A firm that rents machines to forging shops wants a six-axis robot arm for press tending: it takes hot round billets from a bin, lays them in the die and turns back. They'd take 1,000 a year, each with a floor stand and a billet gripper. Hirers run them three shifts, crash them and send them back filthy, so ordinary fitters must be able to repair one on site.

It has to carry 165 kg at the tool flange, tool included, with the centre of mass up to 250 mm out from the face and 200 mm off its centre. The wrist centre must reach 2.4 m from the base's turning axis, and the base must turn a full circle, because bins and presses stand all round. I want 100 degrees a second on the first three axes, 130 on the wrist, and a return to the same point within 0.5 mm. If the base turn overruns at full speed and load, something mechanical must stop it, and the repair mustn't mean a new base. Billets are 36 to 45 mm across, up to 5 kg and about 1,100 °C. A power cut or burst hose must not drop one. Expect scale, die spray and 45 °C air.

The tool face is ISO 9409-1-125-6-M10. The floor has eight M20 anchors, at the corners and mid-sides of a 790 mm square, and the robot's own base must sit 200 mm above the floor, where scale and water collect. The whole thing stays under 1.7 tonnes and lifts by fork truck or crane. The control cabinet is bought separately; sites have 400 V three-phase and 6 bar air. Aim for a build cost under €32,000 without the cabinet. We machine, cut gears, fabricate and paint in house, and buy from foundries, forges, moulders, die casters, heat treaters and the usual drive and bearing houses.

---

## What 165 kg does at 2.4 m

The payload weighs 1,620 N. Its centre may lie 215 + 250 = 465 mm from the J5 axis and 200 mm to the side, which is 506 mm in all. J4 and J5 must then hold 1,620 × 0.506 = 820 N m, and J6 1,620 × 0.2 = 324 N m.

The links are 312 mm forward to J2, 1,075 mm to J3, then 1,280 mm along the forearm and 225 mm up. With J2 at its limit of 76° the wrist centre reaches 312 + 1,075 sin 76° + √(1,280² + 225²) = 2,655 mm. That surplus keeps 2.4 m available from about 160 to 1,800 mm above the base's underside, so bin and die need not lie at elbow height.

At full reach, arm and load put an estimated 9,900 N m on J2. This number shapes the layout.

## Four choices that set the layout

| Question | Taken | Alternative | Why it loses |
|---|---|---|---|
| Weight on J2 | Spring balancer behind the shoulder | Counterweight on a 1 m tail | 5,830 / (9.81 × sin 76°) = 612 kg; the robot passes 1.7 t |
| Wrist motors | Behind the elbow | J5 and J6 motors at the wrist | 22 kg × 9.81 × 1.28 m = 276 N m more on J3, with motor cables beside the billet |
| Stop for a full circle | Dog that pushes a slider | Fixed lug | A 48 mm dog and a 40 mm lug at radius 330 take 15° off the circle |
| Forearm, 166 mm outside, 10 mm wall | Aluminium, 13 kg/m | Iron, 35 kg/m | The extra mass hangs on J2 and J3 |

Without any balancer, J2 would need more than its 7,000 N m reducer bears.

## Motors against loads

Every motor has a spring-applied brake. Gear losses are taken as 20%.

| Axis | Must hold, N m | Motor gives, N m | Reducer bears, N m |
|---|---|---|---|
| J1 | 0, vertical axis | 30 × 186 × 0.8 = 4,460 | 4,900 |
| J2 | 5,000 (estimate; worst pose, with balancer) | 45 × 185 × 0.8 = 6,660 | 7,000 |
| J3 | 4,650 (estimate) | 6,660 | 6,200 |
| J4 | 820 | 12 × 122 × 0.8 = 1,170 | 1,200 |
| J5 | 820 | 1,170 | 1,000 |
| J6 | 324 | 12 × 82 × 0.8 = 790 | 500 |

J1 works only to accelerate. The controller holds it to 8,000 N m at the joint, to spare the castings, and that brings an estimated 2,850 kg m² to 110°/s (1.92 rad/s) in 2,850 × 1.92 / 8,000 = 0.7 seconds. At that speed the motors of J1 to J3 turn at 3,400 of their 4,000 rpm, so the ratio could rise by 18% at most.

Cycloidal reducers carry each next link on their own main bearings; the supplier must confirm these for tilting. Gear play ahead of a reducer is divided by its ratio. At J1, 0.2 mm at the 108.75 mm pitch radius, divided by 62, is 0.09 mm at 2.87 m.

## The balancer

Three nested springs pull on a crank of 220 mm. With the lower arm upright the rod is in line with J2 and gives no moment. At 76° it has come out 203 mm and pulls 26.6 kN at a lever of 219 mm, which is 5,830 N m. The middle spring then sees 8 × 8,130 × 165 / (π × 17³) = 695 MPa, so the springs are hot coiled from silicon-chromium steel and shot-peened. A steady load may give 830 MPa; their fatigue life under the swing from 14.4 to 26.6 kN has yet to be worked out.

## Stopping a full turn

At 182° either way, the slider has moved 56 mm and one of its two soft steel tubes meets the end of its guide. The tube folds at an estimated 90 kN over 70 mm: 6.3 kJ, against the 5.6 kJ of arm, rotor and load at full speed and reach. The motor's brake may be what failed, so a tube must do it alone and fold over more than 5.6 / 90 = 62 mm; a fold of 52 mm would take only 4.7 kJ. This sets the tubes' free length of 108 mm and the guide's 488 mm. A motor that still drives adds up to 11.9 × 0.07 / 0.33 = 2.5 kJ, which is too much: the stop circuit must cut it first. By the end of the fold the dog has swung inward and bears 323 mm behind the axis, so the slider's tooth reaches in to 314 mm; one that ended at 320 would let it slip off the corner. The tubes are replaced, and the casting is meant to stay; what 90 kN does to its box and dowel holes must still be calculated. J2 and J3 have rubber buffers.

## Three drives through one forearm

Three concentric tubes of 60.3, 41 and 21 mm run from the elbow's gear case. The outer turns the J4 reducer at the forearm's tip. The others drive bevel gears in the wrist. Cartridge, cross shaft and cross gear are each used twice, which saves tooling and stock.

## Gripping a hot billet

A 32 mm cylinder at 6 bar gives 480 N. The fingers have 120° vees, so they hold 2 × 480 × tan 30° = 554 N across the billet before friction. The tip load tips the carriage with 480 × 0.156 = 75 N m, so the moving finger runs on a size 25 profile rail. The valve feeds the closing side when unpowered, and check valves sit on the cylinder. A stainless shield and fire-sleeved PTFE hoses face the heat.

## Materials and processes at 1,000 a year

| Pieces | Material | Process and what it asks |
|---|---|---|
| Base | Cast iron | Sand cast; draft, stock on machined faces |
| Turntable, shoulder, cheek, lower arm, wrist, balancer ends, stop guide | Ductile iron | Sand cast, mostly cored; walls open to core prints |
| Elbow housing, forearm | Aluminium A356, T6 | Sand cast with cores |
| Stand, gripper beam | S235 plate | Cut flat; the stand is welded, then its top faced |
| Guards | DC01, 2 mm | Laser, bent or rolled, welded |
| Gears, pins | 16MnCr5 | Turned, teeth cut, case hardened |
| Drive tubes, fingers, stop slider | 42CrMo4 | Turned or milled |
| Piston, cartridges, tool flange | C45 | Turned |
| Jaw block and slide, quill, wrist cover | Aluminium 6061-T6 | Milled or turned |
| Balancer springs | Spring steel | Hot coiled |

Sand patterns suit these large hollow shapes at this volume and cost. Motors, reducers, bearings, seals, cylinder, rail and connectors are bought.

## Cables through the turning axis

Power, signals and air enter at the back of the base. The harness, about 30 mm across, rises through a pipe of 90 mm bore with 72 mm bushes, and has 1,000 mm free between its clamps to take the twist of J1. It then follows the lower arm to the elbow. Only the gripper's two hoses go beyond the forearm.

## Building and mending it

The order is stand, base with J1 reducer and stop, turntable, shoulder, lower arm, balancer, elbow and forearm. The wrist is built on a bench. Its motors go in after it, so that each gear can be turned by hand into its spline. Gripper, harness and guards come last.

Each motor comes out on four flange screws after its guard and plugs, and at J6 a tie bracket. The link it drives is propped first, as the brake leaves with the motor. At J2 a prop isn't enough: leaned fully forward with the forearm upright and the flange bare, the arm has 9,900 − 4,650 − 1,620 × 1.075 sin 76° = 3,560 N m against the balancer's 5,830, and flies up. So three M16 jacking screws, which must come with the robot but aren't in the model yet, are first turned through the balancer's cap until they touch its piston. The rod then can't draw in and the arm can't rise, while the prop keeps it from falling. Each screw bears at most 26.6 / 3 = 8.9 kN; it passes a floor of 16 mm and has up to 8 + 203 mm to go to the piston, so it is 280 mm long. Crush tubes come out after six M12 screws. The guide's ends stand over two of the base's bolts, so it comes off before these too. The balancer is closed in a press, and jacking screws hold its springs while its pin is fitted. On site it is swapped whole. Steel plugs are pressed in over its tie bolts and have to be drilled out, so that a fitter's keys can't let the springs loose. Reamed holes on each axis take a gauge for resetting the encoder.

## Check against the brief

- 165 kg at the stated offset: to be tested; the drives hold it, with 180 N m left on J5 for the wrist's own weight, and with J1 and J3 held to 8,000 N m, either joint alone keeps the castings under their endurance limits by the sums below, which still lack J2's 11,400 N m and joints peaking together; the reducers' tilting loads and the castings' endurance need the tests.
- Reach 2.4 m: met, 2,655 mm.
- Full circle: met, ±180°.
- Speeds: met, 110°/s on J1 to J3, 150 on J4 and J5, 220 on J6; the wrist's motors then turn at about 150 × 122 / 6 = 3,050 of 4,000 rpm.
- Return within 0.5 mm: to be tested.
- J1 overrun: not shown; one tube takes 6.3 kJ against 5.6 kJ without the brake and with the motor cut, but the arm's castings may yield (see below), so tubes or castings must change first. Then a crush test must show that the tube folds so far and doesn't bow, and a stop at full speed and load that the arm's castings hold.
- Billets of 36 to 45 mm: met; the finger faces stand 24 to 34 mm apart, within a range of 16 to 66.
- Billets of 5 kg: to be tested, gripped off their middle and in an emergency stop.
- Grip without power or with a burst hose: to be tested.
- Three shifts in heat, scale and spray: to be tested.
- Tool face: met, six M10 on 125 mm.
- Anchors and 200 mm clearance: met; eight holes on the 790 mm square, base at 235 mm.
- Under 1.7 t: met; the design mass is 1,385 kg, and the pieces may add up to 1,475.
- Fork truck or crane: threads for eye bolts and fork brackets are provided; the brackets are still to be drawn, and lifting to be tested.
- 400 V and 6 bar: met; the motors' back EMF reaches 340 V at full speed, and the grip's 480 N is reckoned at 6 bar.
- Repair on site: to be tested, above all the J2 motor's change with the balancer blocked; the balancer itself needs a press.
- 1,000 a year: the chosen processes suit it; capacity to be confirmed.
- €32,000: not costed; quotes and shop hours must be added up before release. Sand castings, bought reducers, shared motor faces and repeated wrist pieces serve it.

Weak spots, still open:

- At the 11,900 N m that J1's motor can give, the elbow's blend would see an estimated 59 MPa against 60 for endurance, and the lower arm up to 144 and the shoulder's pedestal 118 against 120 to 150. J3's 11,400 N m would put 67 into one corner of the elbow, which is over its limit. A crack would drop arm and load, so the controller holds both joints to 8,000 N m, in starting and in braking. That leaves 59 × 8,000 / 11,900 = 40 MPa in the blend, 97 in the lower arm, 79 in the pedestal and 67 × 8,000 / 11,400 = 47 in the corner. All three castings need strain gauges. A J1 stop loads them 90 × 0.33 / 11.9 = 2.5 times as hard as J1's full peak. That is up to 144 × 2.5 = 360 MPa in the lower arm and 118 × 2.5 = 295 in the pedestal, and common ductile iron yields at 250 to 320, so a stop may bend or crack them. Before release the tubes must fold at under 90 × 250 / 360 = 62 kN, over a longer stroke and in a longer guide, or both castings must be thickened. After one the robot stays out of use until all three have been examined for cracks and measured for bending.
- The root of the lower arm's stop block is thick and hard to feed, so the first casting is sectioned there.
- With J2 behind −52° and J3 over 115°, the elbow meets the balancer; the controller must lock that corner out.
- Hoses bend tightly near the ends of J6, so programs should not wind it there every cycle until the hoses have a wider loop or J6 a shorter range.

design.py (build123d, millimetres) builds the pieces and their assembly, and ends with product, the parts list, where each made piece names the folder of its shop programs. Its other words: bodies: what moves as one, the first standing still; joins: how the copies of a body hold; joints: a tree, each at 0 in the pose drawn; stops: copies that meet at the end of a range; loops: pins that close a linkage; couples: gears, screws, belts and cables; followers: pushed along until they touch; springs: their two ends; order: each copy with the way it comes from, and how far; show: about six seconds of the product at work; stands: false if it is held, hung or bolted down; mounted: what a wall, door or bench holds; pushed: stays until it is moved on; yearly: how many are made in a year; spec: the ratings, loads, sizes and flows of such a product; drives: what moves each axis; tools: tool points with their payload; harnesses: wires and cables with their ends, holds and runs, cut to length; tolerances: datums, sizes and fits that matter, by piece. Part 1 of 6:

FILE: design.py
"""Six-axis press tending robot, 165 kg payload, with motor guards, riser and billet gripper."""

import math
from collections import namedtuple
from functools import cache

from build123d import *


# ---------------------------------------------------------------- kinds of sizes
# Holes go into the face that looks toward `side` and lies at `level`; `at` lists the two other coordinates.
# kind: "drill", "tap", "ream", "seat" (bored, with a lead-in) or "port" (for grease: a fine thread, drilled on through the wall); sink: diameter and depth of a counterbore.
Holes = namedtuple("Holes", "side level at d depth kind sink", defaults=("drill", None))
Land = namedtuple("Land", "side level at d")  # a round machined face
Flat = namedtuple("Flat", "side level low high")  # a square machined face, from corner to corner
Groove = namedtuple("Groove", "side level at d")  # for the O-ring that goes round this diameter
Rim = namedtuple("Rim", "side level at d")  # the broken outer edge of a round face
Round = namedtuple("Round", "outside inside", defaults=(None,))  # each reads z, diameter, z, diameter, ... z
Teeth = namedtuple("Teeth", "module count start end")
Bevel = namedtuple("Bevel", "count face dish back")  # dish, back: from the apex
Hexagon = namedtuple("Hexagon", "af start end")
Key = namedtuple("Key", "width reach")  # reach: from the axis to the roof of the hub's keyway
Circlip = namedtuple("Circlip", "d groove rim thick")  # rim: its free edge; the groove is 0.1 wider than it is thick
Motor = namedtuple("Motor", "square flange pilot circle screw shaft length key thread stator brake cap socket")
Reducer = namedtuple("Reducer", "d flange pilot pilot_length back back_length nose nose_length carrier face bore")
CENTRE = [(0, 0)]


def polar(radius, angle, centre=(0, 0)):
    return centre[0] + radius * math.cos(math.radians(angle)), centre[1] + radius * math.sin(math.radians(angle))


def ring(d, count, start=0, centre=(0, 0)):
    return [polar(d / 2, start + 360 * k / count, centre) for k in range(count)]


def clusters(d, groups, count, step, start):
    return [polar(d / 2, start + 360 * g / groups + step * (k - (count - 1) / 2)) for g in range(groups) for k in range(count)]


def grid(firsts, seconds):
    return [(a, b) for a in firsts for b in seconds]


def about(centre, points):
    return [(centre[0] + a, centre[1] + b) for a, b in points]


def zero_hole(side, level, at):
    """One on each side of every axis. At its zero the two stand parallel and take a two-pin gauge, by which the encoder is mastered."""
    return Holes(side, level, [at], 6, 8, "ream")


# ---------------------------------------------------------------- skeleton and pose
J2_AT = (312, 670)
ARM_LENGTH = 1075
FOREARM_RISE = 225
FOREARM_LENGTH = 1280
FLANGE_REACH = 215
POSE = {"J1": -64, "J2": 52, "J3": 47, "J4": 0, "J5": -85, "J6": 17}  # J3 from square to the lower arm
# J3 is counted between the two castings; with J2, its travel gives the forearm its -155 to +230 degrees from the horizontal.
LIMITS = {"J1": (-180, 180), "J2": (-60, 76), "J3": (-79, 170), "J4": (-360, 360), "J5": (-125, 125), "J6": (-360, 360)}

STOCK = 3  # on the machined faces of castings
DRAFT = 1.5
TOOLING = 6.8  # holes by which a casting is screwed to the machine's table
LEAD_IN = 0.5
EDGE_BREAK, SHEET_BREAK = 0.5, 0.3  # on cut edges that a hand meets
PLAY, PILOT_PLAY = 0.05, 0.16  # off the diameter of a slip fit, and of a pilot over 100
HEXAGON_PLAY = 0.12  # hardened after milling
# Seats of ball bearings: m5 and N7 from 60 bore and in aluminium. The small ones in steel have k5 and K6, or a firmer shaft and a lighter seat where a bevel overhangs.
# Of their C3 clearance they lose 7 um (11 to 25 at the smallest), or 10 (13 to 28).
TIGHT, FIRM, SNUG, LIGHT = 0.012, 0.01, 0.005, 0.003
FLOATING = 0.03  # play of an outer ring that slides in its seat
PITCH = {4: 0.7, 5: 0.8, 6: 1, 8: 1.25, 10: 1.5, 12: 1.75, 16: 2, 20: 2.5, 30: 2}
TAP_DRILL = {4: 3.3, 5: 4.2, 6: 5, 8: 6.8, 10: 8.5, 12: 10.2, 16: 14, 20: 17.5, 30: 28}
SHEET = 2  # guards and clamps
BEND_RADIUS = 3
PRESSURE_ANGLE = 20
BACKLASH = 0.1  # off each spur gear's teeth, which are not ground after hardening; it takes up the play of the pilots that set their centres
SPLINE_ANGLE, SPLINE_BACKLASH = 25, 0.02
BEVEL_MODULE = 4
BEVEL_ADDENDUM, BEVEL_DEDENDUM, BEVEL_ROOT, BEVEL_BACKLASH = 3.6, 5, 2.15, 0.05
# The shim behind the collar of each bevel shaft is chosen from 0.2 to 0.8, so that the pair has 0.1 of backlash. On the pinions a second shim, under
# the circlip, makes up the rest to 0.05 of end float; on the cross shafts the nut follows.
SHIM = 0.5
DOWEL, BASE_DOWEL = (10, 24), (16, 40)
DIAMOND_LAND, DIAMOND_ANGLE, DIAMOND_NECK = 1.5, 60, 1  # the head of a diamond pin keeps two lands of its round
DIAMOND_GRIP, DIAMOND_PLAY = 0.02, 0.01  # shank p6, head g6
DOWEL_POSITION = 0.02  # where two dowels share a load along their line both are round, and their holes are held to this zone
CORD, GROOVE_LAND, GROOVE_WIDTH, GROOVE_DEPTH = 2.5, 1.2, 3.2, 2  # O-rings: squeezed by 20%, filling 77%
FACE_SEAL = 206  # under the J1 carrier and the forearm's root
PORT_PITCH, PORT_DRILL, PORT_THREAD = {10: 1, 16: 1.5}, {10: 9, 16: 14.5}, {10: 11, 16: 14}

# ---------------------------------------------------------------- bought drives
MAIN_MOTOR = Motor(174, 20, 114.3, 200, 12, 35, 58, Key(10, 20.8), 12, 190, 250, 300, 26)
ARM_MOTOR = MAIN_MOTOR._replace(square=180, stator=230, brake=282, cap=316, socket=40)  # J2 and J3 carry the weight: the next size, on the same pilot, screws and shaft
WRIST_MOTOR = Motor(130, 14, 110, 145, 8, 24, 44, Key(8, 15.3), 8, 125, 170, 210, 26)
MOTOR_COLLAR = 8  # the shaft's shoulder, before the flange
SOCKET_HEIGHT = 14
ANGLED_SOCKET = (32, 16)  # the arm motor's power socket: its axis above the stator and its mouth past the brake. Its plug lies along the stator, inside the guard
REDUCERS = {
    "J1": Reducer(560, 30, 450, 11, 430, 13, 470, 79, 400, 87, 137),
    "J2": Reducer(395, 24, 340, 20, 316, 106, 345, 36, 290, 44, 53),
    "J3": Reducer(370, 24, 316, 20, 290, 94, 320, 36, 250, 44, 53),
    "J4": Reducer(224, 54, 170, 8, 164, 10, 200, 57, 176, 63, 67),
    "J5": Reducer(208, 18, 165, 10, 120, 20, 170, 28, 150, 34, 43),
    "J6": Reducer(162, 16, 126, 8, 100, 15, 132, 34, 120, 41, 31),
}
CASE_BOLTS = {"J1": ring(536, 24, 7.5), "J2": ring(371, 24, 7.5), "J3": clusters(346, 4, 5, 9, 45), "J4": ring(202, 16, 11.25), "J5": ring(190, 12, 15), "J6": ring(148, 16, 11.25)}
CARRIER_BOLTS = {"J1": ring(340, 12, 15), "J2": clusters(236, 3, 6, 14, 0), "J3": clusters(196, 3, 4, 18, 0), "J4": ring(128, 12, 15), "J5": clusters(116, 3, 3, 26, 0), "J6": ring(100, 12, 15)}
CASE_THREAD = {"J1": 12, "J2": 12, "J3": 12, "J4": 10, "J5": 8, "J6": 6}
CARRIER_THREAD = {"J1": 16, "J2": 16, "J3": 16, "J4": 10, "J5": 10, "J6": 8}
TAPPED_CASES = ("J1", "J4")  # the others have plain holes; the J4 carrier is bolted through
J4_BOLT_SEAT = 10
# The J5 and J6 carriers are open in the middle, so that an anvil backs the input shaft while its bevel wheel is pressed on. A sealing cap then shuts each
END_CAPS = {"J5": (42, 7), "J6": (30, 7)}
# New grease enters each main reducer on its motor's side, and drives the old through the cycloid stage and the carrier's windows to an outlet on the far side.
CARRIER_WINDOWS, CARRIER_WINDOW, CARRIER_ROOM = {"J1": ring(172, 3, 60), "J2": ring(108, 3, 60), "J3": ring(108, 3, 60)}, 20, (144, 12)
RATIO = {"J1": 62, "J2": 185, "J3": 185, "J4": 61, "J5": 61, "J6": 41}
BEARINGS = {"6822": (110, 140, 16), "6816": (80, 100, 10), "6812": (60, 78, 10), "6908": (40, 62, 12), "6004": (20, 42, 12), "6003": (17, 35, 10), "6802": (15, 24, 5)}
OPEN_BEARINGS = ("6004", "6003")  # they run in the gears' grease; the others are sealed
NEEDLE, NOSE_BEARING = (40, 47, 20), (40, 47, 12)  # HK4020, HK4012
NEEDLE_SEAT = NEEDLE[1] - 0.05
SEALS = {"Pipe seal": (100, 120, 12), "Forearm seal": (60, 75, 8), "J4 tube seal": (40, 50, 5), "J5 tube seal": (20, 30, 5),
         "Quill seal": (38, 62, 7), "Pinion seal": (16, 28, 7), "Yoke seal": (85, 100, 7)}
CIRCLIPS = {"J4 circlip": Circlip(60, 57, 69, 2), "J5 circlip": Circlip(40, 37.5, 48, 1.75), "J6 circlip": Circlip(15, 14.3, 19, 1), "J6 tube circlip": Circlip(20, 19, 23, 1.2),
            "J4 wheel circlip": Circlip(62, 65, 54, 2), "J5 wheel circlip": Circlip(42, 44.5, 36, 1.75)}
# The harness lies in rubber liners with bell mouths, which hat-shaped clamps press onto it.
TRUNK, BUNDLE = 29, 24  # across: the whole harness, and what goes on to the elbow
CLAMP_ROOM, CLAMP_WIDTH, CLAMP_SPAN, CLAMP_HOLES, LINER_COLLAR = 38, 36, 100, (-39, 39), 5

# ---------------------------------------------------------------- riser
FLOOR_PLATE, FLOOR_THICK, FLOOR_WINDOW = 880, 20, 560
RISER_HEIGHT, RISER_TOP, RISER_TOP_THICK, RISER_WINDOW = 235, 690, 27, 460
RISER_BOX, RISER_WALL, RISER_CORNER = 666, 12, 10
WALL_HEIGHT = RISER_HEIGHT - RISER_TOP_THICK - FLOOR_THICK
GUSSET = [(0, 0), (90, 0), (90, 15), (12, 150), (0, 150)]
GUSSET_SPREAD = 290
FLOOR_ANCHORS = Holes("+Z", FLOOR_THICK, [p for p in grid((-395, 0, 395), (-395, 0, 395)) if p != (0, 0)], 24, FLOOR_THICK)
BASE_BOLTS = grid((-290, 290), (-235, 235)) + grid((-235, 235), (-290, 290))
RISER_THREADS = Holes("+Z", RISER_TOP_THICK, BASE_BOLTS, 20, RISER_TOP_THICK, "tap")
RISER_DOWELS = Holes("+Z", RISER_TOP_THICK, [(290, -190), (-290, 190)], BASE_DOWEL[0], 18, "ream")

# ---------------------------------------------------------------- base
BASE_FOOT, BASE_FOOT_THICK, BASE_WALL = 660, 30, 13
BASE_CEILING, BASE_DECK, BASE_TOP = 144, 165, 172
BASE_CONE = (305, 250)  # radii at the foot and at the deck
BASE_SIDE_BOX, BASE_SIDE_TOP = (380, 630), BASE_DECK - 6
# The robot is lifted by four M20 eye bolts in the corners of its foot, or by fork brackets on four M16 in each pad. Both come off once it stands
LIFTING_EYES, EYE_BOSS = grid((-294, 294), (-294, 294)), (54, 38)
FORK_THREADS, FORK_RIB = ((-140, 140), (62, 118)), (40, 48)
BASE_BACK, BASE_BACK_WIDTH, BASE_BACK_TOP, BASE_BACK_DEPTH = -380, 300, 222, 85
TURNTABLE_FACE = 255
J1_SEAT = TURNTABLE_FACE - REDUCERS["J1"].face
SUMP_D, SUMP_FLOOR, SUMP_DROP = 196, J1_SEAT - 4, 88  # under the J1 reducer; a gallery in a rib leads from it to a plug in front
DRAIN_FACE, DRAIN_HEIGHT, DRAIN_RIB = 271, 148, 34
BOX_FLOOR_END = -320  # the connector box has a floor where it stands out beyond the foot
PANEL, PANEL_THICK, PANEL_MIDDLE = (280, 176), 4, 122
PANEL_WINDOWS = [((-112, 52), (112, 184)), ((-128, 60), (128, 108))]
PANEL_SCREWS = grid((-126, 126), (48, PANEL_MIDDLE, 196))
TIE_HOLES = (52, 74)  # from a tie bracket's upright
BASE_CLAMP, BASE_CLAMP_FACE, TRAY_THICK = (-208, 0), 61, 6  # the clamp stands on a tray that is welded to the panel, and comes out with it
# J1 stop: a dog that is cast on the turntable pushes a slider on the connector box along its guide. At 182 degrees either way one of the
# slider's two soft steel tubes meets the guide's end, and folds at 90 kN over 70 mm. That takes 6.3 kJ without the motor's brake; arm, rotor and
# rated load have 5.6 kJ at full reach and speed. A folded tube is replaced.
DOG_ROOT, DOG_TIP, DOG_WIDTH, DOG_SOLE, DOG_TOP = 293, 344, 46, 279, 339
DOG_CAP = (44, 2)  # inside width and wall of the cap that takes the knock when the dog picks up the slider
SLIDER_X, SLIDER_BLOCK, SLIDER_TOOTH, SLIDER_TOP, SLIDER_TRAVEL, SLIDER_PLAY = -330, (46, 120, 42), (26, 40), 300, 56, 0.5  # the block is long, as the dog pushes above the tubes and tips it against the guide's roof
TOOTH_X = -327  # the tooth's middle is nearer the axis than the block's, as the dog swings inward while a tube folds
CRUSH_D, CRUSH_SEAT, CRUSH_STROKE, CRUSH_AXIS = 30, 4, 70, (SLIDER_X, BASE_BACK_TOP + SLIDER_BLOCK[2] / 2)
CRUSH_TUBE = Round((-CRUSH_SEAT, CRUSH_D + 0.06, 108), (-CRUSH_SEAT, 24, 108))
CRUSH_SEATS = [Holes(side, sign * SLIDER_BLOCK[1] / 2, [CRUSH_AXIS], CRUSH_D, CRUSH_SEAT, "seat") for side, sign in (("-Y", -1), ("+Y", 1))]
GUIDE, GUIDE_ROW, GUIDE_CORNER, GUIDE_DOWEL = ((BASE_BACK - 4, -244, BASE_BACK_TOP), (-296, 244, 274)), (-366.5,), 8, (12, 30)
GUIDE_BOLTS = Holes("+Z", GUIDE[1][2], grid(GUIDE_ROW, (-108, -80, -22, 22, 80, 108)), 13.5, GUIDE[1][2] - BASE_BACK_TOP, sink=(20, 12))
GUIDE_DOWELS = Holes("-Z", BASE_BACK_TOP, grid(GUIDE_ROW, (-51, 51)), GUIDE_DOWEL[0], 17, "ream")
BASE_CUTS = {
    "sole": Flat("-Z", 0, (BASE_BACK - 5, -335), (335, 335)),
    "deck": Land("+Z", BASE_TOP, CENTRE, 440),
    "box": Flat("+Z", BASE_BACK_TOP, (BASE_BACK - 12, -155), (BASE_BACK + BASE_BACK_DEPTH + 5, 155)),
    "pilot": Holes("+Z", BASE_TOP, CENTRE, REDUCERS["J1"].carrier, BASE_TOP - J1_SEAT, "seat"),
    "seal": Groove("+Z", J1_SEAT, CENTRE, FACE_SEAL),
    "sump": Holes("+Z", J1_SEAT, CENTRE, SUMP_D, J1_SEAT - SUMP_FLOOR, "seat"),
    "pipe": Holes("+Z", SUMP_FLOOR, CENTRE, SEALS["Pipe seal"][0], SUMP_FLOOR - BASE_CEILING, "seat"),
    "drop": Holes("+Z", SUMP_FLOOR, [(SUMP_DROP, 0)], 12, SUMP_FLOOR - DRAIN_HEIGHT),
    "grease": Holes("+X", DRAIN_FACE, [(0, DRAIN_HEIGHT)], 16, DRAIN_FACE - SUMP_DROP + 4, "port"),
    "eye seats": Holes("+Z", EYE_BOSS[1], LIFTING_EYES, TAP_DRILL[20], EYE_BOSS[1], sink=(42, 2)),
    "eyes": Holes("+Z", EYE_BOSS[1] - 2, LIFTING_EYES, 20, EYE_BOSS[1] - 2, "tap"),
    **{f"fork {side}": Holes(side, sign * (BASE_SIDE_BOX[1] / 2 - 1), grid(*FORK_THREADS), 16, 28, "tap") for side, sign in (("-Y", -1), ("+Y", 1))},
    "anchors": Holes("+Z", BASE_FOOT_THICK, BASE_BOLTS, 24, BASE_FOOT_THICK, sink=(42, 2)),
    "carrier": Holes("-Z", BASE_CEILING, CARRIER_BOLTS["J1"], 17.5, J1_SEAT - BASE_CEILING, sink=(28, 2)),
    "dowels": Holes("-Z", 0, RISER_DOWELS.at, BASE_DOWEL[0], BASE_FOOT_THICK, "ream"),
    "guide": Holes("+Z", BASE_BACK_TOP, GUIDE_BOLTS.at, 12, 23, "tap"),
    "guide dowels": GUIDE_DOWELS._replace(side="+Z", depth=GUIDE_DOWEL[1] / 2),
    "zero": zero_hole("-Y", -312, (0, 135)),
    "panel": Holes("-X", BASE_BACK, PANEL_SCREWS, 6, 11, "tap"),
}
PANEL_SOCKETS = {"power": ((-58, 84), 109), "signal": ((70, 84), 82)}  # place and length: bulkhead housings of size 24 B and 16 B
SOCKET_WIDTH, SOCKET_FLANGE = 34, (31, 43)  # the flange is so much longer, and so wide
SOCKET_SCREWS = {name: grid((-length / 2 - 10.5, length / 2 + 10.5), (-16, 16)) for name, (_, length) in PANEL_SOCKETS.items()}
BATTERY_AT, BATTERY_BODY, BATTERY_SCREWS = (-32, 158), (128, 70, 72), grid((-72, 72), (0,))
BATTERY_OUTLET = (44, 26)
AIR_INLET_AT, EARTH_AT = (84, 130), (84, 168)
# The pipe stands above the deck. A bush with a bell mouth at each end keeps the harness off the steel, and a boot sheds scale and spray
PIPE_D, PIPE_BORE, PIPE_TOP = SEALS["Pipe seal"][0], 90, 374
CABLE_PIPE = Round((BASE_CEILING, PIPE_D + 0.08, SUMP_FLOOR, 108, SUMP_FLOOR + 5, PIPE_D, PIPE_TOP), (BASE_CEILING, PIPE_BORE, PIPE_TOP))
PIPE_BUSH, BELL_MOUTH = Round((-16, PIPE_BORE + 0.1, 0, PIPE_D - 1, 6), (-16, 72, 6)), 10
BOOT_SKIRT, BOOT_RISE, BOOT_LIP, BOOT_WALL, BOOT_CLIP = 16, 28, 34, 2, (9, 0.8)

# ---------------------------------------------------------------- turntable and J1 gears
TURNTABLE_D, TURNTABLE_RIM, TURNTABLE_DOME, TURNTABLE_CEILING, DECK = 584, 281, 500, 324, 350
CENTRE_TEETH = Teeth(2.5, 87, 292, 314)
J1_PINION_TEETH = Teeth(2.5, 29, 34, 60)
J1_MOTOR_AT = (0, -CENTRE_TEETH.module * (CENTRE_TEETH.count + J1_PINION_TEETH.count) / 2)
CENTRE_BORE, CENTRE_BEARING_AT = 124, 318
CENTRE_BOLTS = Holes("+Z", CENTRE_TEETH.end, ring(152, 6), 9, CENTRE_TEETH.end - CENTRE_TEETH.start, sink=(15, 9))
CENTRE_PULLERS = Holes("+Z", CENTRE_TEETH.end, ring(180, 3, 30), 8, CENTRE_BOLTS.depth, "tap")
FOOT_ROWS = [grid((116, 152, 188), (124,)), grid((116, 152, 188), (-122,)) + grid((116, 152), (-158,))]  # their friction holds 24 kN m, three times the peak of J1
FOOT_BOLTS, HEEL_BOLTS = FOOT_ROWS[0] + FOOT_ROWS[1], grid((-186, -158, -130), (58,))
FOOT_DOWELS = [(200, 0), (-205, 5)]
CHEEK_ROWS = [grid((-116, -84, 84, 116), (164,)), grid((-88, -58, 58, 88), (206,))]
CHEEK_BOLTS = CHEEK_ROWS[0] + CHEEK_ROWS[1]
FOOT_BOSS, HEEL_BOSS = (42, 24), (34, 12)  # under the deck, so that the foot bolts' holes stay out of the grease
CHEEK_DOWELS = grid((-55, 55), (170,))
SHOULDER_TIE = (76, -34)
TURNTABLE_CUTS = {
    "face": Land("-Z", TURNTABLE_FACE, CENTRE, TURNTABLE_D + 6),
    "edge": Rim("-Z", TURNTABLE_FACE, CENTRE, TURNTABLE_D),
    "deck": Land("+Z", DECK, CENTRE, TURNTABLE_DOME),
    "pilot": Holes("-Z", TURNTABLE_FACE, CENTRE, REDUCERS["J1"].pilot, 14, "seat"),
    # G7: the pinion's force stands still on the outer ring, so the turntable slides over it and no force goes through the balls.
    "bearing": Holes("-Z", CENTRE_BEARING_AT, CENTRE, BEARINGS["6822"][1] + FLOATING, BEARINGS["6822"][2], "seat"),
    "relief": Holes("-Z", CENTRE_BEARING_AT + BEARINGS["6822"][2], CENTRE, 132, 1),  # only the outer ring bears on the shoulder
    "seal": Holes("+Z", DECK, CENTRE, *SEALS["Pipe seal"][1:], "seat"),
    "motor": Holes("+Z", DECK, [J1_MOTOR_AT], MAIN_MOTOR.pilot, DECK - TURNTABLE_CEILING, "seat"),
    "motor screws": Holes("+Z", DECK, ring(MAIN_MOTOR.circle, 4, 45, J1_MOTOR_AT), 12, 18, "tap"),
    "rim": Holes("+Z", TURNTABLE_RIM, CASE_BOLTS["J1"], 13.5, TURNTABLE_RIM - TURNTABLE_FACE, sink=(20, 12)),
    "foot": Holes("+Z", DECK, FOOT_BOLTS, 20, 34, "tap"),
    "heel and cheek": Holes("+Z", DECK, HEEL_BOLTS + CHEEK_BOLTS, 16, 26, "tap"),
    "dowels": Holes("+Z", DECK, FOOT_DOWELS + CHEEK_DOWELS, DOWEL[0], 12, "ream"),
    "tie": Holes("+Z", DECK, about(SHOULDER_TIE, grid((0,), TIE_HOLES)), 6, 11.5, "tap"),
    "zero": zero_hole("-Y", -TURNTABLE_D / 2, (0, 267)),
    "grease": Holes("+Z", DECK, [(-160, 120)], 10, DECK - TURNTABLE_CEILING, "port"),
}

# ---------------------------------------------------------------- shoulder and cheek
TRUNNION_AT, BALANCER_Y, BALANCER_HALF = (-350, 710), 190, 163
TRUNNION_BOSS, TRUNNION_BOSS_LENGTH = 112, 47
RIB_INSIDE, CHEEK_INSIDE = BALANCER_Y - BALANCER_HALF - 0.5, BALANCER_Y + BALANCER_HALF + 0.5
RIB_OUTSIDE, CHEEK_OUTSIDE = RIB_INSIDE - TRUNNION_BOSS_LENGTH, CHEEK_INSIDE + TRUNNION_BOSS_LENGTH
SHOULDER_PARTING, RIB_HALF = 4, 19
RIB_OUTLINE = [(-236, DECK - STOCK, 0), (-108, DECK - STOCK, 0), (-108, 490, 60), (-94, 530, 30), (-94, 590, 15), (-165, 620, 30), (-165, 750, 50), (140, 750, 0), (200, 810, 0),
               (-432, 768, 66), (-408, 600, 90), (-250, 410, 60)]
RIB_CLAMP = (-150, 560)
RIB_WINDOW = [(-250, 490, 12), (-250, 620, 16), (-358, 620, 12)]
J2_RING_D, J2_RING_BACK, J2_FACE, J2_LAND, J2_MOTOR_FACE = 456, -55, 80, 410, -62
PEDESTAL = [(104, DECK - STOCK, 0), (232, DECK - STOCK, 0), (250, 405, 60), (410, 475, 0), (312, 600, 0), (128, 600, 0), (128, 418, 40), (104, 394, 0)]
PEDESTAL_SIDES = (-100, 102)
# Radius about J2, and y. The pedestal is a closed box that widens to its foot: the peak of J1 gives 50 MPa in it with the arm out, 79 with the lower arm upright
PEDESTAL_FLARE = [(0, -49), (234, -49, 20), (292, PEDESTAL_SIDES[0], 30), (420, PEDESTAL_SIDES[0]), (420, PEDESTAL_SIDES[1]), (284, PEDESTAL_SIDES[1], 60), (180, 66, 20), (0, 66)]
PEDESTAL_ROOM = [(140, DECK - 60, 0), (182, DECK - 60, 0), (182, 375, 20), (226, 424, 12), (164, 462, 12), (164, 402, 20), (140, 376, 20)]
PEDESTAL_ROOM_SIDES = [(-60, DECK - 60), (64, DECK - 60), (64, 385, 40), (46, 470), (-12, 470), (-60, 385, 40)]
FOOT_TOP, HEEL_TOP = 395, 380
FRONT_FOOT, REAR_FOOT = (95, 246, -178, 142), (-216, -110, 82)  # x, radius, y, y and x, x, y
STOP_ANGLE, STOP_RADIUS, STOP_BLOCK, STOP_SIDE = 38, 264, (70, 56), 40
BUFFER, BUFFER_Y, OVERTRAVEL = (36, 20), 54, 2
BUFFER_STUD = Holes("+Z", 0, CENTRE, 8, 15, "tap")
STOPS = [(LIMITS["J2"][0] - OVERTRAVEL, -1), (LIMITS["J2"][1] + OVERTRAVEL, 1)]
PIN_D, PIN_HEAD, PIN_SCREWS = 40, (80, 10), ring(60, 4, 45)
DRUM_R, DRUM_END, DRUM_ARC, DRUM_RIM = 200, -385, 150, 222
DRUM_SCREWS = [polar(212, a) for a in (-120, -60, 0, 60, 120)]
DRUM_VENT, DRUM_NOTCH = 10, (225, 55)  # length and top of the notch in its back, through which the motor's leads come from the box guard
BOX_BACK, BOX_FRONT, BOX_SIDE, BOX_BOTTOM, BOX_TOP, BOX_LIP, BOX_NOTCH = -205, 132, -250, 354, 758, 24, (92, -62)
RIB_FACE = SHOULDER_PARTING - RIB_HALF
BOX_SCREWS = grid((-120, 50), (BOX_TOP + 14,)) + grid((BOX_BACK - 14,), (440, 700))
SHOULDER_CUTS = {
    "sole": Flat("-Z", DECK, (-250, FRONT_FOOT[2] - 5), (250, FRONT_FOOT[3] + 5)),
    "face": Land("+Y", J2_FACE, [J2_AT], J2_LAND),
    "motor face": Land("-Y", J2_MOTOR_FACE, [J2_AT], 262),
    "boss in": Land("+Y", RIB_INSIDE, [TRUNNION_AT], TRUNNION_BOSS + 2),
    "boss out": Land("-Y", RIB_OUTSIDE, [TRUNNION_AT], TRUNNION_BOSS + 2),
    "pilot": Holes("+Y", J2_FACE, [J2_AT], REDUCERS["J2"].pilot, 23, "seat"),
    "motor": Holes("-Y", J2_MOTOR_FACE, [J2_AT], ARM_MOTOR.pilot, 27, "seat"),
    "pin": Holes("-Y", RIB_OUTSIDE, [TRUNNION_AT], PIN_D, TRUNNION_BOSS_LENGTH, "seat"),
    "case": Holes("+Y", J2_FACE, about(J2_AT, CASE_BOLTS["J2"]), 12, 24, "tap"),
    "motor screws": Holes("-Y", J2_MOTOR_FACE, ring(ARM_MOTOR.circle, 4, 45, J2_AT), 12, 18, "tap"),
    "pin screws": Holes("-Y", RIB_OUTSIDE, about(TRUNNION_AT, PIN_SCREWS), 6, 12, "tap"),
    "drum": Holes("-Y", J2_RING_BACK, about(J2_AT, DRUM_SCREWS), 6, 12, "tap"),
    "box": Holes("-Y", RIB_FACE, BOX_SCREWS, 6, 12, "tap"),
    "clamp": Holes("-Y", RIB_FACE, about(RIB_CLAMP, grid(CLAMP_HOLES, (0,))), 6, 12, "tap"),
    "zero": zero_hole("+X", J2_AT[0] + J2_RING_D / 2 - 1.5, (58, J2_AT[1])),
    "grease": Holes("-Y", J2_MOTOR_FACE, ring(226, 2, 90, J2_AT), 10, 26, "port"),
    "foot": Holes("-Z", DECK, FOOT_BOLTS, 22, FOOT_TOP - DECK),
    "heel": Holes("-Z", DECK, HEEL_BOLTS, 17.5, HEEL_TOP - DECK + STOCK + 1),
    "eye": Holes("+Z", 803, [(90, SHOULDER_PARTING)], 12, 24, "tap"),  # for an eye bolt, by which the casting is lifted
    "dowels": Holes("-Z", DECK, FOOT_DOWELS, DOWEL[0], 14, "ream"),
    "tooling": Holes("-Y", RIB_FACE, [(-170, 480), (-195, 735), (10, 772)], TOOLING, 2 * RIB_HALF),
    "lug tooling": Holes("-Y", SHOULDER_PARTING, [polar(252, 90 - angle - STOP_ANGLE - 19 * side, J2_AT) for angle, side in STOPS], TOOLING, J2_FACE - 6 - SHOULDER_PARTING),
}
SHOULDER_LEDGES = [Flat("+Y", 107, (85, FOOT_TOP), (236, FOOT_TOP + 10)), Flat("-Y", -105, (85, FOOT_TOP), (236, FOOT_TOP + 10)), Flat("+Y", 40, (-226, HEEL_TOP), (-100, HEEL_TOP + 10))]
# The left cheek is bolted on, so that the J2 seat can be bored
CHEEK_PARTING, CHEEK_HALF = 377, 18
CHEEK_FACE = CHEEK_PARTING - CHEEK_HALF
CHEEK_OUTLINE = [(-200, DECK - STOCK, 0), (255, DECK - STOCK, 0), (255, 490, 20), (162, 530, 40), (162, 796, 50), (-432, 772, 66), (-408, 610, 90)]
CHEEK_PANEL = [(-205, 450, 20), (120, 450, 20), (120, 595, 20), (15, 625, 30), (15, 752, 20), (-275, 740, 20), (-300, 570, 30)]
PIN_ACCESS = 92  # the rod's pin and its screws pass through the cheek when the arm is upright
CHEEK_SHELF, SHELF_TOP = (-140, 140, 145), 418  # x, x, y; so thick that the trunnions stay in line under the balancer's pull
CHEEK_CLAMP, SHELF_CLAMP = (215, 440), (18, 172)
CHEEK_CUTS = {
    "sole": Flat("-Z", DECK, (-210, 140), (260, 400)),
    "boss in": Land("-Y", CHEEK_INSIDE, [TRUNNION_AT], TRUNNION_BOSS + 2),
    "boss out": Land("+Y", CHEEK_OUTSIDE, [TRUNNION_AT], TRUNNION_BOSS + 2),
    "pin": Holes("+Y", CHEEK_OUTSIDE, [TRUNNION_AT], PIN_D, TRUNNION_BOSS_LENGTH, "seat"),
    "pin screws": Holes("+Y", CHEEK_OUTSIDE, about(TRUNNION_AT, PIN_SCREWS), 6, 12, "tap"),
    "clamp": Holes("+Y", CHEEK_PARTING + CHEEK_HALF, about(CHEEK_CLAMP, grid((0,), CLAMP_HOLES)), 6, 2 * CHEEK_HALF, "tap"),
    "shelf clamp": Holes("+Z", SHELF_TOP, about(SHELF_CLAMP, grid(CLAMP_HOLES, (0,))), 6, 12, "tap"),
    "foot": Holes("-Z", DECK, CHEEK_BOLTS, 17.5, SHELF_TOP - DECK),
    "eye": Holes("+Z", 788, [(-50, CHEEK_PARTING)], 12, 22, "tap"),  # for an eye bolt
    "dowels": Holes("-Z", DECK, CHEEK_DOWELS, DOWEL[0], 14, "ream"),
    "tooling": Holes("-Y", CHEEK_FACE, [(-250, 715), (-265, 580), (-15, 720), (85, 485)], TOOLING, 2 * CHEEK_HALF),
}
CHEEK_LEDGES = [Flat("-Y", 222, (-150, SHELF_TOP), (150, SHELF_TOP + 10))]

# ---------------------------------------------------------------- balancer: z runs from the trunnions to the rod's pin
CRANK = 220
CRANK_ANGLE = math.degrees(math.atan2(TRUNNION_AT[1] - J2_AT[1], TRUNNION_AT[0] - J2_AT[0]))  # dead centre with the arm upright
CRANK_AT = polar(CRANK, CRANK_ANGLE)
CAP_D, CAP_END, CAP_FLOOR, CAP_FACE, SPRING_ROOM = 284, -148, -132, 60, 238
CAP_ROOM, CAP_MOUTH, SKIRT_D = 256, (248, 34), 247  # the mouth is bored; behind it the cored room stays 4 clear of the tube's skirt, and its floor 5 of the tube and 8 of the piston
VENTS = ring(173, 3, 0)
HEAD_BACK, HEAD_FRONT, HEAD_D, SPRING_SEAT, HEAD_RECESS, HEAD_BOSS = 320, 378, 274, 362, (80, 364), 110
LOBE_REACH, LOBE_WIDTH, LOBE_END = 153, 88, -16  # one on head and cap for each pair of tie bolts
ROD_COVER, ROD_COVER_SCREWS = (76, 134), ring(116, 3, 60)  # a ring that keeps scale out of the wiper's recess
TIE_RODS = clusters(272, 4, 2, 22, 45)
BOLT_CAP = (20, 0.1, 10, 1.5)  # seat, oversize, length and wall of the steel plugs that keep scale and keys out of the tie bolts' sockets
TUBE_SEAT = 6
BUSH_AT = HEAD_BACK + TUBE_SEAT
TUBE_D, TUBE_BORE = 254, 240  # honed cylinder tube; its skirt lines the cap, so that it guides the piston over the whole stroke
BALANCER_TUBE = Round((CAP_FLOOR + 5, SKIRT_D, CAP_FACE - TUBE_SEAT, TUBE_D, BUSH_AT), (CAP_FLOOR + 5, TUBE_BORE, BUSH_AT))
ROD_BUSH, ROD_WIPER, GUIDE_RING = (40, 44, 30), (40, 50, 7), (235, TUBE_BORE - 0.25, 9.5)
CAP_CUTS = {
    "face": Land("+Z", CAP_FACE, CENTRE, 356),
    "left": Flat("+Y", BALANCER_HALF, (-52, -50), (52, CAP_FACE + 5)),
    "right": Flat("-Y", -BALANCER_HALF, (-52, -50), (52, CAP_FACE + 5)),
    "tube": Holes("+Z", CAP_FACE, CENTRE, TUBE_D + 0.1, TUBE_SEAT, "seat"),
    "mouth": Holes("+Z", CAP_FACE - TUBE_SEAT, CENTRE, *CAP_MOUTH, "seat"),
    "left bearing": Holes("+Y", BALANCER_HALF, CENTRE, NEEDLE_SEAT, NEEDLE[2] + 3, "seat"),
    "right bearing": Holes("-Y", -BALANCER_HALF, CENTRE, NEEDLE_SEAT, NEEDLE[2] + 3, "seat"),
    "rods": Holes("+Z", CAP_FACE, TIE_RODS, 12, 25, "tap"),
    "vents": Holes("-Z", CAP_END, VENTS, 16, CAP_FLOOR - CAP_END, "tap"),  # they also take the jacking screws, which block the piston while the J2 motor is out
}
HEAD_CUTS = {
    "face": Land("-Z", HEAD_BACK, CENTRE, 330),
    "tube": Holes("-Z", HEAD_BACK, CENTRE, TUBE_D + 0.1, TUBE_SEAT, "seat"),
    "wiper": Holes("+Z", HEAD_RECESS[1], CENTRE, *ROD_WIPER[1:], "seat"),
    "bush": Holes("+Z", HEAD_RECESS[1] - ROD_WIPER[2], CENTRE, ROD_BUSH[1], HEAD_RECESS[1] - ROD_WIPER[2] - BUSH_AT, "seat"),
    "rods": Holes("+Z", HEAD_FRONT, TIE_RODS, 13.5, HEAD_FRONT - HEAD_BACK, sink=(BOLT_CAP[0], 38)),
    "cover": Holes("+Z", HEAD_FRONT, ROD_COVER_SCREWS, 5, 10, "tap"),
    "vents": Holes("+Z", HEAD_FRONT, VENTS, TOOLING, HEAD_FRONT - SPRING_SEAT),
}
EYE_D, EYE_WIDTH, EYE_SHANK, EYE_NECK = 80, 44, 75, 52
EYE_CUTS = {"bore": Holes("+Y", EYE_WIDTH / 2, CENTRE, NEEDLE_SEAT, EYE_WIDTH, "seat"), "rod": Holes("-Z", -EYE_SHANK, CENTRE, 30, 35, "tap")}
# Three nested springs with ground ends, the middle one wound left-handed. Together they have 60 N/mm, and pull 14.4 kN with the arm upright
# and 26.6 kN fully forward, where 47 mm are left to solid and the wire sees 700 MPa. They are hot-coiled from ground silicon-chromium bar,
# tempered, set and shot-peened, which EN 13906 allows 830 MPa.
SPRINGS = {"Outer spring": (232, 22, 8, 700), "Middle spring": (182, 17, 10.5, 730), "Inner spring": (142, 13.5, 13.5, 680)}  # outside, wire, active coils, free length
SPRING_GRADE = "54SiCr6, 1600 MPa"
PISTON_FACE, PISTON_RIM, PISTON_STEP, PISTON_HUB = -551, 16, 4, 14  # from the pin; each spring is centred by a step
PISTON_BACK, PISTON_FRONT = PISTON_FACE - PISTON_RIM, PISTON_FACE + PISTON_HUB
SPRING_FOOT = {name: PISTON_FACE + k * PISTON_STEP for k, name in enumerate(SPRINGS)}
PISTON = Round((PISTON_BACK, TUBE_BORE - 2, *[size for name, (outside, wire, *_) in SPRINGS.items() for size in (SPRING_FOOT[name], outside - 2 * wire - 2)], PISTON_FRONT),
               (PISTON_BACK, TAP_DRILL[30], PISTON_FRONT))
RING_GROOVE = (GUIDE_RING[0], PISTON_BACK + 3, GUIDE_RING[2] + 0.2)  # floor, start, width
PISTON_THREAD = Holes("+Z", PISTON_FRONT, CENTRE, 30, PISTON_FRONT - PISTON_BACK, "tap")
ROD = Round((PISTON_BACK, 30, PISTON_FRONT, 39.95, -EYE_SHANK, 30, 30 - EYE_SHANK))
ROD_RELIEF = (27, 5)

# ---------------------------------------------------------------- lower arm: z runs from J2 to J3
ARM_PARTING, ARM_WALL, ARM_CORNER = 255, 10, 24
ARM_ROWS = [  # z, back, front, inner side, outer side
    (40, -156, 156, 132, 288), (150, -108, 174, 128, 304), (270, -62, 182, 126, 321), (400, -50, 178, 142, 329), (530, -50, 167, 170, 330),
    (660, -53, 155, 194, 329), (790, -66, 143, 211, 322), (920, -100, 134, 218, 304), (1040, -132, 130, 220, 284)]
ARM_SWELL = (0, 0, 0, 1, 7, 4, 4, 4, 4)  # on the wall, row by row: it is thicker where the inner pad ends and under the ledge of the J3 stop
ARM_HOLLOW = [(-300, 180), (45, 180), (130, 120), (300, 120), (300, 945), (85, 945), (40, 918), (-300, 918)]
J2_SEAT = J2_FACE + REDUCERS["J2"].face
J3_FACE = 170
J3_SEAT = J3_FACE + REDUCERS["J3"].face
HUBS = {"J2": (0, 175, J2_SEAT, 300), "J3": (ARM_LENGTH, 152, J3_SEAT, 296)}  # z, radius, seat, outer side
HUB_FLOOR, HUB_RIM, HUB_RIB, HUB_BOSS = 26, 18, 20, 44
FORK, FORK_D, FORK_GAP = (138, 259), 96, 50
FORK_FLOOR = -176
ARM_PAD, ARM_CABLE_X, ARM_CLAMPS = 334, 56, (290, 770)
COVER_RUN, COVER_WIDTH, COVER_SPAN = (375, 605), 110, 160
COVER_SCREWS = grid((-69, 69), (COVER_RUN[0] + 18, COVER_RUN[1] - 18))
CORE_HOLES, CORE_HOLE_D = (345, 490, 690), 48
INNER_PAD, INNER_PAD_FACE, INNER_PAD_BLEND = ((-34, 275), (148, 566)), 122, 14
# J3 stop: a ledge on the arm's inner side meets the buffers at the ends of a steel sector on the elbow.
J3_STOP_RADII, J3_STOP_THICK, LEDGE_FACE, LEDGE_ANGLES = (190, 230), 40, 174, (-117, -73)
LEDGE_CORNER, LEDGE_BLEND = 9, 8
J3_STOP_R, J3_STOP_SPREAD = sum(J3_STOP_RADII) / 2, (-13, 0, 13)
J3_ENDS = (LEDGE_ANGLES[1] - LIMITS["J3"][0] + OVERTRAVEL, LEDGE_ANGLES[0] - LIMITS["J3"][1] - OVERTRAVEL + 360)  # where the ledge ends on the elbow
J3_STOP_BOLTS = Holes("+Z", J3_STOP_THICK, [polar(J3_STOP_R, a) for a in J3_STOP_SPREAD], 17.5, J3_STOP_THICK, sink=(26, 17))
J3_STOP_MIDDLE, J3_STOP_HALF = sum(J3_ENDS) / 2, (J3_ENDS[1] - J3_ENDS[0]) / 2
ARM_CUTS = {
    **{f"{j} face": Land("-Y", seat - 4, [(0, z)], REDUCERS[j].carrier + 34) for j, (z, _, seat, _) in HUBS.items()},
    "pads": Flat("+Y", ARM_PAD, (ARM_CABLE_X - 85, ARM_CLAMPS[0] - 25), (ARM_CABLE_X + 85, ARM_CLAMPS[1] + 25)),
    "fork": Holes("+Y", FORK[1] + STOCK, [CRANK_AT], PIN_HEAD[0] + 2, STOCK, "seat"),
    **{f"{j} pilot": Holes("-Y", seat - 4, [(0, z)], REDUCERS[j].carrier, 4, "seat") for j, (z, _, seat, _) in HUBS.items()},
    **{j: Holes("+Y", seat + HUB_FLOOR, about((0, z), CARRIER_BOLTS[j]), 17.5, HUB_FLOOR, sink=(26, 2)) for j, (z, _, seat, _) in HUBS.items()},
    "pin": Holes("+Y", FORK[1], [CRANK_AT], PIN_D, FORK[1] - FORK[0], "seat"),
    "pin screws": Holes("+Y", FORK[1], about(CRANK_AT, PIN_SCREWS), 6, 12, "tap"),
    "cable": Holes("+Y", ARM_PAD, about((ARM_CABLE_X, 0), grid(CLAMP_HOLES, ARM_CLAMPS) + COVER_SCREWS), 6, 11, "tap"),
    **{f"{j} grease": Holes("+Y", seat + HUB_FLOOR, [polar(62, 240, (0, z))], 10, HUB_FLOOR, "port") for j, (z, _, seat, _) in HUBS.items()},  # outlets
    "eye": Holes("+X", HUBS["J3"][1] - 0.5, [(J3_SEAT + HUB_FLOOR / 2, ARM_LENGTH)], 12, 22, "tap"),  # for the eye bolt that holds the arm while a brake is released
    "J2 zero": zero_hole("+X", HUBS["J2"][1] - 2.5, (136, 0)),
    "J3 zero": zero_hole("+Z", ARM_LENGTH + HUBS["J3"][1] - 0.5, (0, 228)),
}

# ---------------------------------------------------------------- elbow: x runs along the forearm
ELBOW_R, ELBOW_WALL, ELBOW_END, J3_MOTOR_FACE, J3_MOTOR_BOSS = 167, 16, 38, 35, 226
MOUTH_R, MOUTH_FLAT = 187, ELBOW_R + 1  # the drum's mouth swells into four lobes for the reducer's bolts; the flats between them clear the hood
DRUM_FLOOR = 68  # of the cored room; the threads of the motor's screws end blind before it
ELBOW_WEB = [(0, 0, 0), (100, -133, 0), (192, -66, 30), (200, -14, 60), (230, 42, 30), (205, 108, 60), (150, 184, 30), (85, 184, 0), (0, 160, 0)]
ELBOW_GUSSET = [(0, 150), (0, 166), (120, 253), (120, 150)]
WEB_POCKETS = [[(174, -6, 8), (194, -6, 8), (194, 104, 12), (138, 104, 8), (170, 48, 60)], [(36, 170, 8), (109, 131, 20), (109, 222, 8)]]
WEB_FLOOR = 124
DRUM_BLEND = 32  # from the drum's end into the gear case, where the forearm's side load goes in
DRUM_PARTING, DRUM_DRAFT = 130, 1  # drum and web narrow both ways from the joint of the two cores that form their outside
LOBE_RAMP = [(0, DRUM_PARTING - 40), (MOUTH_R - 35, DRUM_PARTING - 40), (MOUTH_R + 5, DRUM_PARTING), (0, DRUM_PARTING)]  # the lobes run out into the drum at 45 degrees
DRUM_NECKS = ((ARM_MOTOR.pilot / 2 - STOCK, -60), (REDUCERS["J3"].pilot / 2 - STOCK, 275))  # radius of each opening as cast, and the end of its print
CASE_BACK, CASE_FRONT, CASE_TOP, CASE_SIDE, CASE_PARTING, CASE_FLOOR, CASE_NOSE = 115, 263, 403, 140, 195, 116, 255
CASE_OUTLINE = [(-144, CASE_FLOOR, 30), (CASE_SIDE + STOCK + 1, CASE_FLOOR, 30), (CASE_SIDE + STOCK + 1, CASE_TOP + STOCK + 1, 40), (-144, CASE_TOP + STOCK + 1, 40)]
CASE_ROUND, CASE_ROOM = (354, (-140, 124), (CASE_SIDE + STOCK, 420)), (332, (-124, 134), (122, 384))  # a circle about the forearm, trimmed to two corners
CASE_ROOM_SPAN, CASE_WELL = (135, 229), (48, 128)  # the well clears the end of the J6 tube
APRON = [(-118, -135, 12), (8, -135, 12), (36, -66, 30), (138, -22, 20), (138, 150, 0), (-138, 150, 0)]
APRON_FRONT = 245
APRON_MOUNTS = grid((-100, -40), (-105, 15))  # for the user's equipment
FOREARM_AXIS = (0, FOREARM_RISE)
WHEEL_TEETH = {"J4": Teeth(2, 80, 199, 213), "J5": Teeth(2, 80, 165, 179), "J6": Teeth(2, 80, 138, 152)}
PINION_TEETH = {j: Teeth(2, 40, t.start - CASE_BACK - 1, max(t.end - CASE_BACK + 1, WRIST_MOTOR.length + 2)) for j, t in WHEEL_TEETH.items()}
NOSE_SEAT, NOSE_BOSS, PINION_NOSE = 216, 68, 14  # the long J4 pinion has a nose that runs in a needle bearing in the front wall
WRIST_CENTRES = 120
MOTOR_ANGLE = {"J4": 56, "J5": 124, "J6": 209}
MOTOR_AT = {j: polar(WRIST_CENTRES, a, FOREARM_AXIS) for j, a in MOTOR_ANGLE.items()}
HOOD_BACK, HOOD_FRONT = -173, 205
HOOD_LEFT, HOOD_RIGHT, HOOD_BOTTOM, HOOD_KNEE, HOOD_EAVE, HOOD_LIP = 168, -344, -118, 118, -266, 270
HOOD_TOP_SCREWS = grid((192,), (-80, 0, 80))
HOOD_FRONT_SCREWS = grid((-162,), (140, 200))
HOOD_TAB, HOOD_TAB_THREAD = (40, 26), Holes("+Z", 0, [(28, 13)], 6, 10.5, "tap")  # holds the hood's lower corner to the side of the apron
BRACKET_TOP, BRACKET_RUN, BRACKET_REACH, BRACKET_DROP, BRACKET_THICK = 277, (212, 322), 294, 77, 6
BRACKET_LIP = 26
BRACKET_SCREWS = grid((226, 246), (215, 245))
BRACKET_CLAMP, CASE_CLAMP = (267, 260), (152, 244)
ELBOW_TIE = (204, 122)  # radius, angle
VALVE_AT, VALVE_BODY = (56, 2), (64, 46, 36)
VALVE_SCREWS = grid((-24, 24), (0,))
ROOT_D, ROOT_BOLTS, ROOT_DOWEL, ROOT_PILOT = 272, ring(244, 16, 11.25), [(0, -122)], 200
ELBOW_CUTS = {
    "face": Flat("+Y", J3_FACE, (-MOUTH_FLAT, -MOUTH_FLAT), (235, 190)),
    "motor face": Land("-Y", J3_MOTOR_FACE, CENTRE, J3_MOTOR_BOSS + 2),
    "motor edge": Rim("-Y", J3_MOTOR_FACE, CENTRE, J3_MOTOR_BOSS - 1),
    "pilot": Holes("+Y", J3_FACE, CENTRE, REDUCERS["J3"].pilot, 23, "seat"),
    "motor": Holes("-Y", J3_MOTOR_FACE, CENTRE, ARM_MOTOR.pilot, DRUM_FLOOR - J3_MOTOR_FACE, "seat"),
    "case": Holes("+Y", J3_FACE, CASE_BOLTS["J3"], 12, 29, "tap"),
    "stop": Holes("+Y", J3_FACE, [polar(J3_STOP_R, J3_STOP_MIDDLE + a) for a in J3_STOP_SPREAD], 16, 36, "tap"),
    "motor screws": Holes("-Y", J3_MOTOR_FACE, ring(ARM_MOTOR.circle, 4, 45), 12, 23, "tap"),
    "grease": Holes("-Y", ELBOW_END, [(-126, 0), (0, -126)], 10, DRUM_FLOOR - ELBOW_END, "port"),
    "tie": Holes("-Y", ELBOW_END, [polar(ELBOW_TIE[0] - s, ELBOW_TIE[1]) for s in TIE_HOLES], 6, 12, "tap"),
    "zero": zero_hole("+Z", MOUTH_FLAT, (-20, 138)),
    "tooling": Holes("+Y", CASE_SIDE, [(76, 187)], TOOLING, CASE_SIDE - WEB_FLOOR),
}
CASE_CUTS = {
    "back": Flat("-X", CASE_BACK, (-150, 254), (150, 410)),
    "lobe": Flat("-X", CASE_BACK, (-185, 90), (-36, 260)),
    "front": Land("+X", CASE_FRONT, [FOREARM_AXIS], 284),
    "front edge": Rim("+X", CASE_FRONT, [FOREARM_AXIS], ROOT_D + 4),
    "top": Flat("+Z", CASE_TOP, (CASE_BACK - 5, -135), (HOOD_FRONT, 135)),
    "side": Flat("+Y", CASE_SIDE, (CASE_BACK - 5, 192), (CASE_FRONT + 5, 400)),
    "boss": Holes("-X", NOSE_SEAT - 2 * STOCK, [MOTOR_AT["J4"]], NOSE_BOSS + 4, 2 * STOCK, "seat"),
    "pilot": Holes("+X", CASE_FRONT, [FOREARM_AXIS], ROOT_PILOT, 8, "seat"),
    "seal": Groove("+X", CASE_FRONT, [FOREARM_AXIS], FACE_SEAL),
    "motors": Holes("-X", CASE_BACK, list(MOTOR_AT.values()), WRIST_MOTOR.pilot, 8, "seat"),
    "nose": Holes("-X", NOSE_SEAT, [MOTOR_AT["J4"]], NEEDLE_SEAT, NOSE_BEARING[2] + 1, "seat"),
    "motor screws": Holes("-X", CASE_BACK, [p for at in MOTOR_AT.values() for p in ring(WRIST_MOTOR.circle, 4, 45, at)], 8, 13, "tap"),
    "root": Holes("+X", CASE_FRONT, about(FOREARM_AXIS, ROOT_BOLTS), 10, 24, "tap"),
    "dowel": Holes("+X", CASE_FRONT, about(FOREARM_AXIS, ROOT_DOWEL), DOWEL[0], 12, "ream"),
    "valve": Holes("+X", APRON_FRONT, about(VALVE_AT, VALVE_SCREWS), 5, 11, "tap"),
    "apron mounts": Holes("+X", APRON_FRONT, APRON_MOUNTS, 8, 16, "tap"),
    "tooling": Holes("+X", APRON_FRONT, APRON_MOUNTS, TOOLING, APRON_FRONT - CASE_PARTING),
    "upper mounts": Holes("+X", CASE_NOSE, grid((-38, 38), (378,)), 8, 14, "tap"),
    "hood top": Holes("+Z", CASE_TOP, HOOD_TOP_SCREWS, 6, 12, "tap"),
    "hood front": Holes("+X", HOOD_FRONT - SHEET, HOOD_FRONT_SCREWS, 6, 12, "tap"),
    "bracket": Holes("+Y", CASE_SIDE, BRACKET_SCREWS + about(CASE_CLAMP, grid((0,), CLAMP_HOLES)), 6, 12, "tap"),
    "grease": Holes("+Y", CASE_SIDE, [(215, 305), (192, 204)], 10, 20, "port"),
}

# ---------------------------------------------------------------- forearm and drive shafts: z is the elbow's x
FOREARM_R, FOREARM_WALL, ROOT_FRONT, TIP_D, TIP_BACK, J4_FACE = 83, 10, 285, 236, 913, 935
ROOT_END = CASE_FRONT - 6
TRUMPET = [(107.5, ROOT_FRONT + 6, 0), (104, 305, 30), (FOREARM_R + 2, 350, 120), (FOREARM_R, 430, 0)]
ROOT_WALL, TIP_WALL = 284, (896, 910)  # a lip seal in each keeps the forearm dry between the gear case and the J4 reducer's own grease room
FOREARM_PADS, FOREARM_PAD = (530, 590), (76, 28, 89)  # across, along, top
FOREARM_CUTS = {
    "bearing": Holes("-Z", ROOT_END, CENTRE, BEARINGS["6812"][1] - TIGHT, BEARINGS["6812"][2], "seat"),
    "root seal": Holes("-Z", ROOT_END + BEARINGS["6812"][2], CENTRE, SEALS["Forearm seal"][1], 13, "seat"),
    "pilot": Holes("+Z", J4_FACE, CENTRE, REDUCERS["J4"].pilot, 12, "seat"),
    "tip wall": Holes("+Z", TIP_WALL[1] + STOCK, CENTRE, 90, STOCK, "seat"),
    "tip seal": Holes("+Z", TIP_WALL[1], CENTRE, *SEALS["Forearm seal"][1:], "seat"),
    "retainer": Holes("-Z", ROOT_END, ring(97, 3, 60), 6, 12.5, "tap"),  # three washers keep the bearing, and with it the drive tubes
    "root": Holes("-Z", CASE_FRONT, ROOT_BOLTS, 11, ROOT_FRONT - CASE_FRONT),
    "tip": Holes("+Z", J4_FACE, CASE_BOLTS["J4"], 11, J4_FACE - TIP_BACK),
    "dowel": Holes("-Z", CASE_FRONT, ROOT_DOWEL, DOWEL[0], 14, "ream"),
    "grease": Holes("-Y", -TIP_D / 2, [(0, 922)], 10, 36, "port"),  # inlet of the J4 reducer
    "mounts": Holes("+Y", FOREARM_PAD[2] - 0.5, grid((-25, 25), FOREARM_PADS), 8, 11, "tap"),
    "zero": zero_hole("+Y", TIP_D / 2, (0, 925)),
    "front edge": Rim("+Z", J4_FACE, CENTRE, TIP_D),
    "back edge": Rim("-Z", TIP_BACK, CENTRE, TIP_D),
}
